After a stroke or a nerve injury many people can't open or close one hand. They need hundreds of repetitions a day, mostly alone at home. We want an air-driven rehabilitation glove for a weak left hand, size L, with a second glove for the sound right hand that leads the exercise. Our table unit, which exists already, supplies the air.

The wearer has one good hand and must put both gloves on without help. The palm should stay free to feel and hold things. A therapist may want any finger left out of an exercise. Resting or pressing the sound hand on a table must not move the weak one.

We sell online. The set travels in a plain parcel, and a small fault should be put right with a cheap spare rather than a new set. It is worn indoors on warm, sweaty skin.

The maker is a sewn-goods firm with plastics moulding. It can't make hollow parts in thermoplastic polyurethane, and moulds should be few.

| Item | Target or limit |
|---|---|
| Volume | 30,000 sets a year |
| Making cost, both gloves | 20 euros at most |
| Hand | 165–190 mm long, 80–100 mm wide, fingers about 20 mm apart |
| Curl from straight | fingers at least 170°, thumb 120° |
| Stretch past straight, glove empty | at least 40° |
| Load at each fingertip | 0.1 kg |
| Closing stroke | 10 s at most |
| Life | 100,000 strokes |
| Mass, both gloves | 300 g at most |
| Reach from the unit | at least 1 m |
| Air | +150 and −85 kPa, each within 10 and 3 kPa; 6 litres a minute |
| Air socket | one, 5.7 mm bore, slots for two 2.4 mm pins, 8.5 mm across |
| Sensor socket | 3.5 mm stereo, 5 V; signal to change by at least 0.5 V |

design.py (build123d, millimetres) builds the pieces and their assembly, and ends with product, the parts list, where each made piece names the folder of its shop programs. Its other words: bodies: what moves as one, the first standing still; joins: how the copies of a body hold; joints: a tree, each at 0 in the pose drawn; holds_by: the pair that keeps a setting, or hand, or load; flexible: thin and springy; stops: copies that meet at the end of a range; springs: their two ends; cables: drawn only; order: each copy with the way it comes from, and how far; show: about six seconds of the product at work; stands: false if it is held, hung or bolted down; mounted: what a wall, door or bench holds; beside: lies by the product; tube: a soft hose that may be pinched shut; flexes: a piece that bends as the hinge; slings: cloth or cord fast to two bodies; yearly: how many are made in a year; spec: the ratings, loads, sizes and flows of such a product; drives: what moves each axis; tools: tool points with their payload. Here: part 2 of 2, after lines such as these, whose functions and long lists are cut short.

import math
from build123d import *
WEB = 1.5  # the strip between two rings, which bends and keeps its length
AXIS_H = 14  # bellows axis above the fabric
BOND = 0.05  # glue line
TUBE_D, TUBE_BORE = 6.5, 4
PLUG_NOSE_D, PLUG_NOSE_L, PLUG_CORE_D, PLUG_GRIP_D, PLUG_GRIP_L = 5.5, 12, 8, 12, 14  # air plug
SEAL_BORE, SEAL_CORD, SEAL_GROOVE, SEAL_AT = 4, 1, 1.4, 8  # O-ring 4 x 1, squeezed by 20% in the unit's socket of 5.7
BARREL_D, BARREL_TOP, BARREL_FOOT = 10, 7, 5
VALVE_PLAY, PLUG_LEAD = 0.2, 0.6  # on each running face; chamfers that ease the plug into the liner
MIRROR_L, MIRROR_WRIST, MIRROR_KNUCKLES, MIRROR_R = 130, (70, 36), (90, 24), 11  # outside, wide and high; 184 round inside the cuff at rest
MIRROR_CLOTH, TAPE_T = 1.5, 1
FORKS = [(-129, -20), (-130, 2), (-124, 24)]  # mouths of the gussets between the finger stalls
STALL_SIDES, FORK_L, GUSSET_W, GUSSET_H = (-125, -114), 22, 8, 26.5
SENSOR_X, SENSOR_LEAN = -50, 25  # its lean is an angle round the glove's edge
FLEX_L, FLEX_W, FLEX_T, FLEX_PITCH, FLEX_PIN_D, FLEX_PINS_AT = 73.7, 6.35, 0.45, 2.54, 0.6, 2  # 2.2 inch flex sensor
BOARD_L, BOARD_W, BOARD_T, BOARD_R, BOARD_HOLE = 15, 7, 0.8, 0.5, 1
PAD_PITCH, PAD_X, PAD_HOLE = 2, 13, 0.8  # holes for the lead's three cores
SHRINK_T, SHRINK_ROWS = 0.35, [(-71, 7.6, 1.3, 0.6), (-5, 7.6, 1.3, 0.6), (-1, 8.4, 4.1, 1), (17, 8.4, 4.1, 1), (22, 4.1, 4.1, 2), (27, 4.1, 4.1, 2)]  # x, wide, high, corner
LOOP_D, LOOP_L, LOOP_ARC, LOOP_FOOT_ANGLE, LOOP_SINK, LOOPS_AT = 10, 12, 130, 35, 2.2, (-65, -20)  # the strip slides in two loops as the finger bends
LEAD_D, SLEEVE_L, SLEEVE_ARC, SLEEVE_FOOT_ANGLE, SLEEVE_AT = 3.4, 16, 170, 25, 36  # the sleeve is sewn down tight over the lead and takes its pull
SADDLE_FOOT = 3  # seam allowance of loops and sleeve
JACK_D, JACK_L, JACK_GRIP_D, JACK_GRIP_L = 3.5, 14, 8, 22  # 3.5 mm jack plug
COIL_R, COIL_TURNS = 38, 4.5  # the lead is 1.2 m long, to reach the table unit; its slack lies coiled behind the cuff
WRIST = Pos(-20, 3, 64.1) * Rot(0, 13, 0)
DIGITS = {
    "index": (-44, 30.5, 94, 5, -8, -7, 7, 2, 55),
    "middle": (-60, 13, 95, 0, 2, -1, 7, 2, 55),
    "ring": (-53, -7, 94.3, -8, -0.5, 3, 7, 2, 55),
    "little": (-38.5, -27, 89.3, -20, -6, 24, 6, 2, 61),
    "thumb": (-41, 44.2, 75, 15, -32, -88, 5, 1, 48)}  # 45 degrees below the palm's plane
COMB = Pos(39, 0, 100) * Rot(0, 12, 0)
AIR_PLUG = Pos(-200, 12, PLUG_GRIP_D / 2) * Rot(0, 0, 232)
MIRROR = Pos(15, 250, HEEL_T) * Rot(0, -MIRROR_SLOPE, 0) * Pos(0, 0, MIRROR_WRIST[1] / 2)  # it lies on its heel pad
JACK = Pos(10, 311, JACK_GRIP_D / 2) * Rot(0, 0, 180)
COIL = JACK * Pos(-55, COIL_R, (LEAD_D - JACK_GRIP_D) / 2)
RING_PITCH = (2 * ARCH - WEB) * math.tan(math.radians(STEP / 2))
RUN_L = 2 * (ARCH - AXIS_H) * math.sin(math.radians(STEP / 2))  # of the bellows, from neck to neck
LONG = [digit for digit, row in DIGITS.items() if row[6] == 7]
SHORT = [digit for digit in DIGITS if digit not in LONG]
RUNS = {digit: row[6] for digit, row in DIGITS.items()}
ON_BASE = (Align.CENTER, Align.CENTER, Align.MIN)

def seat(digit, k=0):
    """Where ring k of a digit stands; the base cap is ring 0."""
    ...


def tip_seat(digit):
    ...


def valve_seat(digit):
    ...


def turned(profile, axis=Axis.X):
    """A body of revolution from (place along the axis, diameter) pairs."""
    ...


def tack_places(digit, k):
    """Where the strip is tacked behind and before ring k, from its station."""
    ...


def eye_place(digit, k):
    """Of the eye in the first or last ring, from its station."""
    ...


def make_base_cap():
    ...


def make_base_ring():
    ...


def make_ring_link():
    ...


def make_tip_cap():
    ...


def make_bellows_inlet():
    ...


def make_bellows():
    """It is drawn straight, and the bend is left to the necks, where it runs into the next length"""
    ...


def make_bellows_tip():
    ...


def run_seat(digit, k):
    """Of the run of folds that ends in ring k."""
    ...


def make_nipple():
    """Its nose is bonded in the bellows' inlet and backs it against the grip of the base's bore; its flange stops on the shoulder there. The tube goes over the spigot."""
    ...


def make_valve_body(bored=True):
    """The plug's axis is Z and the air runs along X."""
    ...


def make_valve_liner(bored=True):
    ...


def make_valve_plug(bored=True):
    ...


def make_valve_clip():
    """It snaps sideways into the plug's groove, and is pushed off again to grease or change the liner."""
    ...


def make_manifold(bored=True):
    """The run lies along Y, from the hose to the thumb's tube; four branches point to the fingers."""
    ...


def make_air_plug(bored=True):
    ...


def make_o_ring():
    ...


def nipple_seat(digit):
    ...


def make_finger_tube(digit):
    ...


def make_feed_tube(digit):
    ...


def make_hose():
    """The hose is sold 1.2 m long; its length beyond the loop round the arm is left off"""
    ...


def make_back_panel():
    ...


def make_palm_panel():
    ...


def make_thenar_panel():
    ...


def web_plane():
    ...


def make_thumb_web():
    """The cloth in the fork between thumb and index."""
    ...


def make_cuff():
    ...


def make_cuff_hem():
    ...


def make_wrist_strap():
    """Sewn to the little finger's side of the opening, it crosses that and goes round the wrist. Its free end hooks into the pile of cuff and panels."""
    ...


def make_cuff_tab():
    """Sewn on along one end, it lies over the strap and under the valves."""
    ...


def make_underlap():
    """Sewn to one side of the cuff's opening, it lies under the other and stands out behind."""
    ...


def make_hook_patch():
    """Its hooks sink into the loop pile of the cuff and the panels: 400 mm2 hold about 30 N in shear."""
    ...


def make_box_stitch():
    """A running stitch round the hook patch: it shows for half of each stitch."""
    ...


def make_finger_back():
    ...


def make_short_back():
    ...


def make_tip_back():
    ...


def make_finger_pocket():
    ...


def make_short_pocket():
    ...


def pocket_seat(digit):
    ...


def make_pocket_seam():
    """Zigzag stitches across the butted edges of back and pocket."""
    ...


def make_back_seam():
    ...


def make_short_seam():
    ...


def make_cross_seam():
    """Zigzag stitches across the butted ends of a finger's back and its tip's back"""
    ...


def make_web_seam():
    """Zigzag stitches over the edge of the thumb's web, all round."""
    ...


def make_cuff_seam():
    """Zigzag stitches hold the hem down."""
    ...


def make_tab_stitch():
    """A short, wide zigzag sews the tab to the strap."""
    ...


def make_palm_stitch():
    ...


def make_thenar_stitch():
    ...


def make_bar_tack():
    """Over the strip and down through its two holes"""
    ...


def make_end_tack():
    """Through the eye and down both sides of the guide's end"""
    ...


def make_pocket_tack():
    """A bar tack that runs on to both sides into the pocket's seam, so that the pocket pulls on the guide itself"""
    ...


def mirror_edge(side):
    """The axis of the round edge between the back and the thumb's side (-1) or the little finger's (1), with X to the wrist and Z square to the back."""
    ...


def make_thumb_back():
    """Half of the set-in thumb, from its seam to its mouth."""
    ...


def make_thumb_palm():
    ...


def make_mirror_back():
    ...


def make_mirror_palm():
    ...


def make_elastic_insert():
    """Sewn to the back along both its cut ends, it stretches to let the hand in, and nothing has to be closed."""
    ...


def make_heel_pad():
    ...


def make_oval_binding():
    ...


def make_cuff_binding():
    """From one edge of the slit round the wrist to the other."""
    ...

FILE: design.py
def make_gusset():
    """The fourchette between two finger stalls; its mouth is the origin."""
    with BuildPart() as gusset:
        with BuildSketch():
            SlotOverall(2 * FORK_L, GUSSET_W)
            SlotOverall(2 * (FORK_L - MIRROR_CLOTH), GUSSET_W - 2 * MIRROR_CLOTH, mode=Mode.SUBTRACT)
            Rectangle(2 * FORK_L, 2 * GUSSET_W, align=(Align.MIN, Align.CENTER), mode=Mode.INTERSECT)
        extrude(amount=GUSSET_H / 2, both=True)
    return gusset.part


def make_bend_sensor():
    """Its two tabs are turned up through the board."""
    with BuildPart() as sensor:
        with Locations((2 * FLEX_PINS_AT, 0)):
            Box(FLEX_L, FLEX_W, FLEX_T, align=(Align.MAX, Align.CENTER, Align.MIN))
        with Locations((FLEX_PINS_AT, 0)), GridLocations(0, FLEX_PITCH, 1, 2):
            Cylinder(FLEX_PIN_D / 2, FLEX_T + 2 * BOARD_T, align=ON_BASE)
    return sensor.part


def make_sensor_board():
    with BuildPart() as board:
        with BuildSketch():
            RectangleRounded(BOARD_L, BOARD_W, BOARD_R, align=(Align.MIN, Align.CENTER))
            with Locations((FLEX_PINS_AT, 0)), GridLocations(0, FLEX_PITCH, 1, 2):
                Circle(BOARD_HOLE / 2, mode=Mode.SUBTRACT)
            with Locations((PAD_X, 0)), GridLocations(0, PAD_PITCH, 1, 3):
                Circle(PAD_HOLE / 2, mode=Mode.SUBTRACT)
        extrude(amount=BOARD_T)
    return board.part


def make_sensor_sheath():
    """Glue-lined heat-shrink tube, pinched shut at its tip. It seals strip, board and joints against sweat and grips the lead's jacket. Its thick end is glued to the glove"""
    with BuildPart() as sheath:
        for wall, mode in ((0, Mode.ADD), (SHRINK_T, Mode.SUBTRACT)):
            for x, wide, high, corner in SHRINK_ROWS:
                with BuildSketch(Plane.YZ.offset(x + wall)):
                    with Locations((0, high / 2)):
                        RectangleRounded(wide - 2 * wall, high - 2 * wall, corner - wall)
            loft(ruled=True, mode=mode)
    return sheath.part


def saddle(bore, length, arc, foot_angle):
    """Tape arched over X, with a foot on each side that is sewn to the glove's round edge."""
    radius = (bore + TAPE_T) / 2
    with BuildPart() as strip:
        with BuildLine(Plane.YZ) as path:
            crown = CenterArc((0, 0), radius, 90, -arc / 2)
            leg = PolarLine(crown @ 1, TAPE_T, direction=crown % 1)
            heel = JernArc(leg @ 1, leg % 1, 1.5 * TAPE_T, arc / 2 - foot_angle)
            PolarLine(heel @ 1, SADDLE_FOOT, direction=heel % 1)
        with BuildSketch(Plane.XZ):
            with Locations((0, radius)):
                Rectangle(length, TAPE_T)
        sweep(path=path.wire())
        mirror(about=Plane.XZ)
    return strip.part


def make_sensor_loop():
    return saddle(LOOP_D, LOOP_L, LOOP_ARC, LOOP_FOOT_ANGLE)


def make_lead_sleeve():
    return saddle(LEAD_D, SLEEVE_L, SLEEVE_ARC, SLEEVE_FOOT_ANGLE)


def make_jack_plug():
    tip = JACK_GRIP_L + JACK_L
    return turned([(0, LEAD_D + 1.5), (7, JACK_GRIP_D - 2), (7, JACK_GRIP_D), (JACK_GRIP_L, JACK_GRIP_D), (JACK_GRIP_L, JACK_D), (tip - 5, JACK_D),
                   (tip - 3.5, JACK_D - 1), (tip - 1.5, JACK_D - 0.4), (tip, JACK_D - 2)])


SENSOR = MIRROR * mirror_edge(-1).location * Rot(SENSOR_LEAN, 0, 0) * Pos(SENSOR_X, 0, MIRROR_R)
BOARD = SENSOR * Pos(0, 0, SHRINK_T + FLEX_T + BOND)
SLEEVE = SENSOR * Pos(SLEEVE_AT, 0, LEAD_D / 2)
GAPS = [(digit, k) for digit, row in DIGITS.items() for k in range(1, row[6] + 1)]
RINGS = [(digit, k) for digit, k in GAPS if k < DIGITS[digit][6]]
KNUCKLES = [(digit, k) for digit, k in GAPS if k > DIGITS[digit][7]]
TACKS = [(digit, k, x) for digit in DIGITS for k in range(RUNS[digit] + 1) for x in tack_places(digit, k)]
POCKET_TACKS = [(digit, k, x) for digit, k, x in TACKS if k == RUNS[digit] - 2 and x > 0 or k == RUNS[digit] and x < 0]
BAR_TACKS = [tack for tack in TACKS if tack not in POCKET_TACKS]
END_TACKS = [(digit, k, eye_place(digit, k)) for digit in DIGITS for k in (0, RUNS[digit])]

if __name__ == "__main__":
    ring_link, base_cap, base_ring, tip_cap = make_ring_link(), make_base_cap(), make_base_ring(), make_tip_cap()
    bellows_inlet, bellows, bellows_tip, nipple = make_bellows_inlet(), make_bellows(), make_bellows_tip(), make_nipple()
    valve_body, valve_liner, valve_plug, valve_clip = make_valve_body(), make_valve_liner(), make_valve_plug(), make_valve_clip()
    finger_back_piece, short_back, tip_back = make_finger_back(), make_short_back(), make_tip_back()
    finger_pocket, short_pocket = make_finger_pocket(), make_short_pocket()
    pocket_seam, bar_tack, end_tack, pocket_tack = make_pocket_seam(), make_bar_tack(), make_end_tack(), make_pocket_tack()
    long_seam, short_seam, cross_seam = make_back_seam(), make_short_seam(), make_cross_seam()
    gusset, sensor_loop = make_gusset(), make_sensor_loop()
    assembly = Compound(children=[
        WRIST * make_cuff(),  # Cuff-1
        WRIST * make_cuff_hem(),  # Cuff hem-1
        WRIST * make_cuff_seam(),  # Cuff seam-1
        WRIST * make_back_panel(),  # Back panel-1
        WRIST * make_palm_panel(),  # Palm panel-1
        WRIST * make_thenar_panel(),  # Thenar panel-1
        WRIST * make_palm_stitch(),  # Palm stitch-1
        WRIST * make_thenar_stitch(),  # Thenar stitch-1
        WRIST * web_plane().location * make_thumb_web(),  # Thumb web-1
        WRIST * web_plane().location * make_web_seam(),  # Web seam-1
        WRIST * make_wrist_strap(),  # Wrist strap-1
        WRIST * make_hook_patch(),  # Hook patch-1
        WRIST * make_box_stitch(),  # Box stitch-1
        WRIST * make_cuff_tab(),  # Cuff tab-1
        WRIST * make_tab_stitch(),  # Tab stitch-1
        WRIST * make_underlap(),  # Underlap-1
        *[seat(digit, DIGITS[digit][7]) * finger_back_piece for digit in LONG],  # Finger back
        *[seat(digit, DIGITS[digit][7]) * short_back for digit in SHORT],  # Short back
        *[seat(digit, DIGITS[digit][7]) * long_seam for digit in LONG],  # Back seam
        *[seat(digit, DIGITS[digit][7]) * short_seam for digit in SHORT],  # Short seam
        *[pocket_seat(digit) * tip_back for digit in DIGITS],  # Tip back
        *[pocket_seat(digit) * finger_pocket for digit in LONG],  # Finger pocket
        *[pocket_seat(digit) * short_pocket for digit in SHORT],  # Short pocket
        *[pocket_seat(digit) * pocket_seam for digit in DIGITS],  # Pocket seam
        *[seat(digit, RUNS[digit] - 2.5) * cross_seam for digit in DIGITS],  # Cross seam
        *[seat(digit, k) * Pos(x, 0, 0) * bar_tack for digit, k, x in BAR_TACKS],  # Bar tack
        *[seat(digit, k) * Pos(x, 0, 0) * end_tack for digit, k, x in END_TACKS],  # End tack
        *[seat(digit, k) * Pos(x, 0, 0) * pocket_tack for digit, k, x in POCKET_TACKS],  # Pocket tack
        *[seat(digit) * base_cap for digit in LONG],  # Base cap
        *[seat(digit) * base_ring for digit in SHORT],  # Base ring
        *[seat(digit, k) * ring_link for digit, k in RINGS],  # Ring link
        *[tip_seat(digit) * tip_cap for digit in DIGITS],  # Tip cap
        *[seat(digit) * Pos(0, 0, AXIS_H) * bellows_inlet for digit in DIGITS],  # Bellows inlet
        *[run_seat(digit, k) * bellows for digit, k in GAPS],  # Bellows
        *[tip_seat(digit) * Pos(-RUN_L, 0, AXIS_H) * bellows_tip for digit in DIGITS],  # Bellows tip
        *[nipple_seat(digit) * nipple for digit in DIGITS],  # Nipple
        *[valve_seat(digit) * valve_body for digit in DIGITS],  # Valve body
        *[valve_seat(digit) * valve_liner for digit in DIGITS],  # Valve liner
        *[valve_seat(digit) * valve_plug for digit in DIGITS],  # Valve plug
        *[valve_seat(digit) * Pos(0, 0, -BARREL_FOOT - VALVE_PLAY) * valve_clip for digit in DIGITS],  # Valve clip
        make_finger_tube("index"),  # Index tube-1
        make_finger_tube("middle"),  # Middle tube-1
        make_finger_tube("ring"),  # Ring tube-1
        make_finger_tube("little"),  # Little tube-1
        make_finger_tube("thumb"),  # Thumb tube-1
        make_feed_tube("index"),  # Index feed tube-1
        make_feed_tube("middle"),  # Middle feed tube-1
        make_feed_tube("ring"),  # Ring feed tube-1
        make_feed_tube("little"),  # Little feed tube-1
        make_feed_tube("thumb"),  # Thumb feed tube-1
        COMB * make_manifold(),  # Manifold-1
        make_hose(),  # Hose-1
        AIR_PLUG * make_air_plug(),  # Air plug-1
        AIR_PLUG * Pos(PLUG_GRIP_L + SEAL_AT, 0, 0) * Rot(0, 90, 0) * make_o_ring(),  # O-ring-1
        MIRROR * make_mirror_back(),  # Mirror back-1
        MIRROR * make_mirror_palm(),  # Mirror palm-1
        MIRROR * make_thumb_back(),  # Thumb back-1
        MIRROR * make_thumb_palm(),  # Thumb palm-1
        *[MIRROR * Pos(*mouth) * gusset for mouth in FORKS],  # Gusset
        MIRROR * make_elastic_insert(),  # Elastic insert-1
        MIRROR * make_oval_binding(),  # Oval binding-1
        MIRROR * make_cuff_binding(),  # Cuff binding-1
        MIRROR * make_heel_pad(),  # Heel pad-1
        SENSOR * Pos(0, 0, SHRINK_T) * make_bend_sensor(),  # Bend sensor-1
        BOARD * make_sensor_board(),  # Sensor board-1
        SENSOR * make_sensor_sheath(),  # Sensor sheath-1
        *[SENSOR * Pos(x, 0, -LOOP_SINK) * sensor_loop for x in LOOPS_AT],  # Sensor loop
        SLEEVE * make_lead_sleeve(),  # Lead sleeve-1
        JACK * make_jack_plug(),  # Jack plug-1
    ])


def copy_of(digit, long_name, short_name=None):
    """The name of a digit's copy of a piece that all digits have, or that differs between long and short ones."""
    if short_name is None:
        return f"{long_name}-{list(DIGITS).index(digit) + 1}"
    return f"{long_name}-{LONG.index(digit) + 1}" if digit in LONG else f"{short_name}-{SHORT.index(digit) + 1}"


def guide(digit, k):
    if k == 0:
        return copy_of(digit, "Base cap", "Base ring")
    return f"Ring link-{RINGS.index((digit, k)) + 1}" if (digit, k) in RINGS else copy_of(digit, "Tip cap")


def folds(digit, k):
    return f"Bellows-{GAPS.index((digit, k)) + 1}"


def body(digit, k):
    return f"{digit} link {k}" if (digit, k) in KNUCKLES else "hand"


def axis_name(digit, k):
    return f"{digit} {k - DIGITS[digit][7]}"


def point(place, x=0, y=0, z=0):
    return [round(v, 3) for v in (place * Pos(x, y, z)).position]


def way(place, x=0, y=0, z=0):
    return [round(v, 5) for v in (place * Pos(x, y, z)).position - place.position]


def made(name, material, finish, **more):
    return {name: {"folder": name.lower().replace(" ", "_"), "material": material, "finish": finish, **more}}


def curl(**angles):
    return {axis_name(digit, k): angles[digit] for digit, k in KNUCKLES if digit in angles}


def put(copy, place, travel=30, **direction):
    return {"put": [copy], "from": way(place, **direction), "travel": travel}


def stitch(*copies):
    return {"put": list(copies), "in_place": "threaded"}


def lead(d, finish, *points):
    return {"d": d, "finish": finish, "through": [["hand", point(place, *at), way(place, *heading)] for place, at, heading in points]}


BLUE_CLOTH, BLACK_CLOTH, GREY_CLOTH = "#1c5cb8 fabric", "#19191b fabric", "#b9b9bb fabric"
BLUE, BLACK, WHITE = "#2a48d8 plastic", "#141416 plastic", "#f2f2f4 plastic"
TUBES = [f"{digit.capitalize()} {kind}" for kind in ("tube", "feed tube") for digit in DIGITS] + ["Hose"]
SEAMS = {"Box stitch": (300, BLACK_CLOTH), "Pocket seam": (900, BLACK_CLOTH), "Back seam": (850, BLACK_CLOTH), "Short seam": (600, BLACK_CLOTH), "Cross seam": (150, BLUE_CLOTH),
         "Web seam": (500, BLACK_CLOTH), "Cuff seam": (1400, BLACK_CLOTH), "Tab stitch": (120, BLACK_CLOTH), "Palm stitch": (280, BLACK_CLOTH), "Thenar stitch": (200, BLACK_CLOTH),
         "Bar tack": (240, BLUE_CLOTH), "End tack": (360, BLUE_CLOTH), "Pocket tack": (360, BLUE_CLOTH)}
BINDINGS = {"Oval binding": 180, "Cuff binding": 153}  # cut lengths
GUSSETS = [f"Gusset-{k + 1}" for k in range(len(FORKS))]
LOOPS = [f"Sensor loop-{k + 1}" for k in range(len(LOOPS_AT))]
FIST = {"index": 42, "middle": 42, "ring": 42, "little": 40, "thumb": 17}
PINCH = {"index": 34, "middle": 37, "thumb": 23}
OPEN = dict.fromkeys(DIGITS, 0)
# N m that one run of folds has left at 150 kPa, after stretching itself and bending the strip: 0.30 straight, 0.24 in the fist, and at the end of each range
LEAST_TORQUE = {48: 0.21, 55: 0.18, 61: 0.14}

# "glue" is a solvent-borne polyurethane adhesive, and the sheath's own lining. On a tube, "press" is a push fit over a barb, which is pulled off to change a valve
# The strap's free end hooks into the pile and is opened to put the power glove on; it is drawn shut
joins = [*([copy, "Back panel-1", "sew"] for copy in ("Palm panel-1", "Thenar panel-1", "Thumb web-1", "Web seam-1", "Cuff-1")),
         *([copy, "Cuff-1", "sew"] for copy in ("Palm panel-1", "Thenar panel-1", "Underlap-1", "Cuff hem-1", "Cuff seam-1", "Wrist strap-1")),
         *([copy, "Wrist strap-1", "sew"] for copy in ("Hook patch-1", "Box stitch-1", "Cuff tab-1")),
         ["Tab stitch-1", "Cuff tab-1", "sew"], ["Palm stitch-1", "Palm panel-1", "sew"], ["Thenar stitch-1", "Thenar panel-1", "sew"], ["Web seam-1", "Thumb web-1", "sew"],
         ["Hose-1", "Manifold-1", "glue"], ["Hose-1", "Air plug-1", "press"],
         *([copy, "Mirror back-1", "sew"] for copy in ("Mirror palm-1", "Thumb back-1", *GUSSETS, "Elastic insert-1", "Oval binding-1", "Cuff binding-1", *LOOPS, "Lead sleeve-1")),
         *([copy, "Mirror palm-1", "sew"] for copy in ("Thumb palm-1", *GUSSETS, "Cuff binding-1", "Heel pad-1")),
         ["Thumb back-1", "Thumb palm-1", "sew"],
         ["Bend sensor-1", "Sensor board-1", "solder"], ["Sensor sheath-1", "Bend sensor-1", "glue"], ["Sensor sheath-1", "Mirror back-1", "glue"]]
bodies = {"hand": ["Cuff-1"], **{body(digit, k): [guide(digit, k)] for digit, k in KNUCKLES}}
slings = []  # the cloth and seams that bend along with a digit
order = [{"put": ["Back panel-1"]}, put("Palm panel-1", WRIST, z=-1), put("Thenar panel-1", WRIST, z=-1), stitch("Palm stitch-1", "Thenar stitch-1"),
         put("Thumb web-1", WRIST * web_plane().location, z=1), stitch("Web seam-1"), put("Cuff-1", WRIST, x=1), put("Cuff hem-1", WRIST, x=1), stitch("Cuff seam-1"),
         put("Underlap-1", WRIST, x=1), put("Hook patch-1", WRIST, y=-1, z=-1), {"put": ["Wrist strap-1"], "in_place": "wound"}, stitch("Box stitch-1"),
         put("Cuff tab-1", WRIST, z=1), stitch("Tab stitch-1")]
sewing, fitting = [], []  # all needlework is done before a bellows goes in
for digit, (*_, last, fixed, _) in DIGITS.items():
    back, tip, sleeve = copy_of(digit, "Finger back", "Short back"), copy_of(digit, "Tip back"), copy_of(digit, "Finger pocket", "Short pocket")
    hem, seam, cross = copy_of(digit, "Back seam", "Short seam"), copy_of(digit, "Pocket seam"), copy_of(digit, "Cross seam")
    inlet, barrel, liner, plug, clip = (copy_of(digit, name) for name in ("Nipple", "Valve body", "Valve liner", "Valve plug", "Valve clip"))
    tube, feed, valve = f"{digit.capitalize()} tube-1", f"{digit.capitalize()} feed tube-1", valve_seat(digit)
    lengths = [copy_of(digit, "Bellows inlet"), *(folds(digit, k) for k in range(1, last + 1)), copy_of(digit, "Bellows tip")]
    bars, ends, wings = ({f"{kind} tack-{n + 1}": (k, x) for n, (name, k, x) in enumerate(places) if name == digit}
                         for kind, places in (("Bar", BAR_TACKS), ("End", END_TACKS), ("Pocket", POCKET_TACKS)))
    tacks = bars | ends | wings
    for k in range(fixed + 1, last + 1):
        bodies[body(digit, k)] += [lengths[k + 1], *(tack for tack in tacks if tacks[tack][0] == k)]
    bodies[body(digit, fixed + 1)] += [back, hem]
    bodies[body(digit, last - 3)] += [cross]
    bodies[body(digit, last - 1)] += [tip, sleeve, seam]
    bodies[f"{digit} valve plug"] = [plug, clip]
    slings += [*([copy, "hand", body(digit, last - 3)] for copy in (back, hem)), [cross, body(digit, last - 3), body(digit, last - 1)],
               *([copy, body(digit, last - 2), body(digit, last)] for copy in (tip, sleeve, seam))]
    # A bellows needs no join in the rings: the folds on both sides keep each neck in its own
    joins += [[back, "Back panel-1", "sew"], [hem, back, "sew"], [hem, "Back panel-1", "sew"], [cross, back, "sew"], [cross, tip, "sew"], [sleeve, tip, "sew"], [seam, sleeve, "sew"],
              *([tack, copy, "sew"] for tack, (k, x) in tacks.items() for copy in (guide(digit, k), "Back panel-1" if (k, x) < (fixed, 0) else back if k < last - 2 else tip)),
              *([tack, sleeve, "sew"] for tack in wings), [lengths[-1], guide(digit, last), "glue"], [lengths[0], guide(digit, 0), "press"], [inlet, lengths[0], "glue"], [inlet, guide(digit, 0), "glue"],
              [tube, inlet, "glue"], [tube, barrel, "press"], [feed, barrel, "press"], [feed, "Manifold-1", "glue"], [liner, barrel, "press"], [clip, plug, "snap"]]
    order += [put(back, seat(digit, fixed), z=1), stitch(hem), put(tip, pocket_seat(digit), z=1), stitch(cross)]
    sewing += [{"group": f"{digit} guide", "steps": [{"put": [guide(digit, 0)]}, *(put(guide(digit, k), seat(digit, k), 20, x=1) for k in range(1, last + 1))]},
               put(f"@{digit} guide", seat(digit, last / 2), 60, z=1), stitch(*bars, *ends), put(sleeve, pocket_seat(digit), z=-1), stitch(seam), stitch(*wings)]
    # The bellows is leak-tested, wetted with alcohol and drawn through the rings from the base, fold by fold. Past the last ring, its tip is dipped in glue and pushed home
    fitting += [{"group": f"{digit} bellows", "steps": [{"put": [lengths[0]]}, *(put(copy, seat(digit, k), 20, x=1) for k, copy in enumerate(lengths[1:]))]},
                {"put": [f"@{digit} bellows"], "in_place": "threaded"}, put(inlet, seat(digit), 20, x=-1),
                {"group": f"{digit} hand valve", "steps": [{"put": [barrel]}, put(liner, valve, 20, z=1), put(plug, valve, 20, z=1), put(clip, valve, 10, x=-1)]},
                put(tube, seat(digit), 20, x=-1), put(f"@{digit} hand valve", valve, x=1), put(feed, valve, 20, x=1)]
order += [*sewing, *fitting, put("Manifold-1", COMB, x=1), put("Hose-1", COMB, 20, y=-1), put("Air plug-1", AIR_PLUG, 20, x=1), put("O-ring-1", AIR_PLUG, 20, x=1),
          {"group": "mirror glove", "steps": [
              {"put": ["Mirror palm-1"]}, put("Thumb palm-1", MIRROR, z=-1), put("Heel pad-1", MIRROR, z=-1), put("Mirror back-1", MIRROR, z=1),
              {"put": GUSSETS, "from": way(MIRROR, x=-1), "travel": 40}, put("Thumb back-1", MIRROR, z=1), *({"put": [f"{edge} binding-1"], "in_place": "wound"} for edge in ("Oval", "Cuff")),
              put("Elastic insert-1", MIRROR, z=1)]},
          put("@mirror glove", MIRROR, 60, z=1), put("Jack plug-1", JACK, z=1),
          # On the bench, the plug's lead is soldered to the board and the sheath is shrunk on; then loops and sleeve are sewn over them
          {"group": "sensor", "steps": [{"put": ["Bend sensor-1"]}, put("Sensor board-1", SENSOR, 10, z=1), {"put": ["Sensor sheath-1"], "in_place": "threaded"}]},
          put("@sensor", SENSOR, z=1), *(put(copy, SENSOR, z=1) for copy in (*LOOPS, "Lead sleeve-1"))]

LEAD_FORK = (SHRINK_ROWS[-2][0] - 2, 0, SHRINK_ROWS[-1][2] / 2)
LEAD_COIL = [(COIL * Rot(0, 0, -angle), (0, -COIL_R, LEAD_D * angle / 360), (1, 0, 0)) for angle in range(round(360 * COIL_TURNS), -1, -45)]

product = {
    "name": "Pneumatic hand rehabilitation glove",
    "yearly": 30000,

    "pieces": {
        **made("Cuff", "fabric", BLACK_CLOTH), **made("Back panel", "fabric", BLACK_CLOTH), **made("Palm panel", "fabric", BLACK_CLOTH), **made("Thenar panel", "fabric", BLACK_CLOTH),
        **made("Underlap", "fabric", BLACK_CLOTH), **made("Cuff hem", "fabric", BLACK_CLOTH), **made("Thumb web", "fabric", BLUE_CLOTH),
        **made("Wrist strap", "fabric", BLUE_CLOTH), **made("Hook patch", "fabric", BLACK_CLOTH), **made("Cuff tab", "fabric", BLUE_CLOTH),
        **made("Finger back", "fabric", BLUE_CLOTH), **made("Short back", "fabric", BLUE_CLOTH), **made("Tip back", "fabric", BLUE_CLOTH),
        **made("Finger pocket", "fabric", BLUE_CLOTH), **made("Short pocket", "fabric", BLUE_CLOTH),
        **{name: {"bought": f"polyester sewing thread Tex 40, {length} mm", "material": "fabric", "finish": finish} for name, (length, finish) in SEAMS.items()},
        # Of a ring link or tip cap, only the strip is flexible
        **made("Base cap", "TPU", BLUE), **made("Base ring", "TPU", BLUE), **made("Ring link", "TPU", BLUE, flexible=True), **made("Tip cap", "TPU", BLUE, flexible=True),
        **made("Bellows inlet", "PVC", BLACK, flexible=True), **made("Bellows", "PVC", BLACK, flexible=True), **made("Bellows tip", "PVC", BLACK, flexible=True), **made("Nipple", "ABS", BLACK),
        **made("Valve body", "acetal (POM)", WHITE), **made("Valve liner", "rubber EPDM", "black rubber"), **made("Valve plug", "acetal (POM)", WHITE), **made("Valve clip", "acetal (POM)", WHITE),
        **made("Manifold", "PVC", BLACK), **made("Air plug", "acetal (POM)", WHITE),
        **{name: {"bought": f"soft polyurethane tube 6.5 x 4, cut to length as {name.lower()}", "material": "TPU", "finish": BLACK, "tube": TUBE_D} for name in TUBES},
        "O-ring": {"bought": "ORING 4x1"},
        **made("Mirror back", "fabric", BLACK_CLOTH), **made("Mirror palm", "fabric", BLACK_CLOTH), **made("Heel pad", "fabric", BLACK_CLOTH),
        **made("Gusset", "fabric", GREY_CLOTH), **made("Thumb back", "fabric", BLACK_CLOTH), **made("Thumb palm", "fabric", BLACK_CLOTH),
        "Elastic insert": {"bought": "soft knitted elastic 50 wide, stretching to 2.5 times its length, 57 mm", "material": "fabric", "finish": BLACK_CLOTH},
        **{name: {"bought": f"polyester bias binding tape 14 wide, {length} mm", "material": "fabric", "finish": GREY_CLOTH} for name, length in BINDINGS.items()},
        **made("Sensor loop", "fabric", BLACK_CLOTH), **made("Lead sleeve", "fabric", BLACK_CLOTH), **made("Sensor board", "FR4", "green"),
        "Bend sensor": {"bought": "resistive flex sensor 2.2 inch, 25 kohm flat, 0.5 W", "material": "PET", "finish": "#8a5a28 plastic", "grams": 0.3, "flexible": True},
        "Sensor sheath": {"bought": "glue-lined heat-shrink tube 3:1, 9 mm, 100 long", "material": "PVC", "finish": BLACK, "flexible": True},
        "Jack plug": {"bought": "3.5 mm stereo jack plug, moulded on a three-core lead 1.2 m long", "material": "PVC", "finish": BLACK, "grams": 3}},
    "bodies": bodies,
    "joins": joins,
    "joints": [
        # A guide's strip bends all along; each length between two rings is listed as one hinge at its middle
        # The lengths on the back of the hand are tacked down over the bones of the palm, and their folds only swell
        *({"name": axis_name(digit, k), "type": "hinge", "on": body(digit, k - 1), "moves": body(digit, k), "at": point(seat(digit, k), -RING_PITCH / 2, 0, WEB / 2),
           "axis": way(seat(digit), y=1), "range": [0, DIGITS[digit][8]], "flexes": guide(digit, k)} for digit, k in KNUCKLES),
        *({"name": f"{digit} valve", "type": "hinge", "on": "hand", "moves": f"{digit} valve plug", "at": point(valve_seat(digit)), "axis": way(valve_seat(digit), z=1),
           "range": [0, 90], "holds_by": [copy_of(digit, "Valve plug"), copy_of(digit, "Valve liner")]} for digit in DIGITS)],
    "stops": [{"joint": f"{digit} valve", "at": at, "between": [copy_of(digit, "Valve plug"), copy_of(digit, "Valve body")]} for digit in DIGITS for at in (0, 90)],
    "slings": slings,
    # A run of folds is an air spring, seated at both ends by its necks; the curl stretches it, and the drives' rating allows for that
    "springs": [{"copy": folds(digit, k), "from": [body(digit, k - 1), point(seat(digit, k - 1), z=AXIS_H)], "to": [body(digit, k), point(seat(digit, k), z=AXIS_H)]} for digit, k in KNUCKLES],
    # 150 kPa on a mean diameter of 14.2 mm, 13 mm above the strip; rated is the least that is left anywhere in the range. -85 kPa opens with 0.18 N m.
    # One air chamber drives all lengths of a digit together; each is listed as a drive of its own
    "drives": [{"joint": axis_name(digit, k), "by": [folds(digit, k), guide(digit, k)], "rated": LEAST_TORQUE[DIGITS[digit][8]], "peak": 0.3, "speed": 50} for digit, k in KNUCKLES],
    "tools": [{"on": copy_of(digit, "Tip cap"), "at": point(tip_seat(digit), z=-15), "payload_kg": 0.1} for digit in DIGITS],
    # Air: +150 kPa closes and -85 kPa opens, from the table unit through air plug, hose, manifold and the five hand valves. A shut valve vents its finger to the room. Nothing on the power glove is electric.
    # 5 V, 0.1 mA, from the table unit's mirror socket: jack tip, red core, the bend sensor and R1 in series, black core, jack sleeve.
    # The white core takes their middle to the jack's ring: 2.3 V with the hand open and about 1.6 V in a fist, whatever presses on the palm. The stop key is on the unit.
    "cables": [
        *(lead(0.9, finish, (BOARD, (PAD_X, side * PAD_PITCH, BOARD_T + 0.5), (1, 0, 0)), (SENSOR, (LEAD_FORK[0], side * 0.9, LEAD_FORK[2]), (1, 0, 0)))
          for side, finish in ((1, "red plastic"), (0, WHITE), (-1, BLACK))),
        lead(LEAD_D, BLACK, (SENSOR, LEAD_FORK, (1, 0, 0)), (SENSOR, (SHRINK_ROWS[-1][0], 0, LEAD_FORK[2]), (1, 0, 0)), (SLEEVE, (-SLEEVE_L / 4, 0, 0), (1, 0, 0)),
             (SLEEVE, (SLEEVE_L, 0, 0), (1, 0, 0)), *LEAD_COIL, (JACK, (0, 0, 0), (1, 0, 0)))],
    "order": order,
    "show": [{"move": curl(**FIST), "seconds": 1.5}, {"move": curl(**OPEN), "seconds": 1.2}, {"move": {"little valve": 90, "ring valve": 90}, "seconds": 0.6},
             {"move": curl(**PINCH), "seconds": 1.3}, {"move": curl(**OPEN), "seconds": 1},
             {"move": {"little valve": 0, "ring valve": 0}, "seconds": 0.4}],
    "stands": False,
    "mounted": ["Cuff-1"],  # worn on the wrist
    "beside": ["Mirror palm-1"],
    "spec": {"grams": 265, "volts": 5,
             "flows": [{"of": "air", "bar": 1.5, "in": point(AIR_PLUG, PLUG_GRIP_L + PLUG_NOSE_L - 1), "out": point(tip_seat(digit), 3, 0, AXIS_H),
                        "open": {f"{digit} valve": 0}, "shut": {f"{digit} valve": 90}, "bore": 2} for digit in DIGITS]},
}
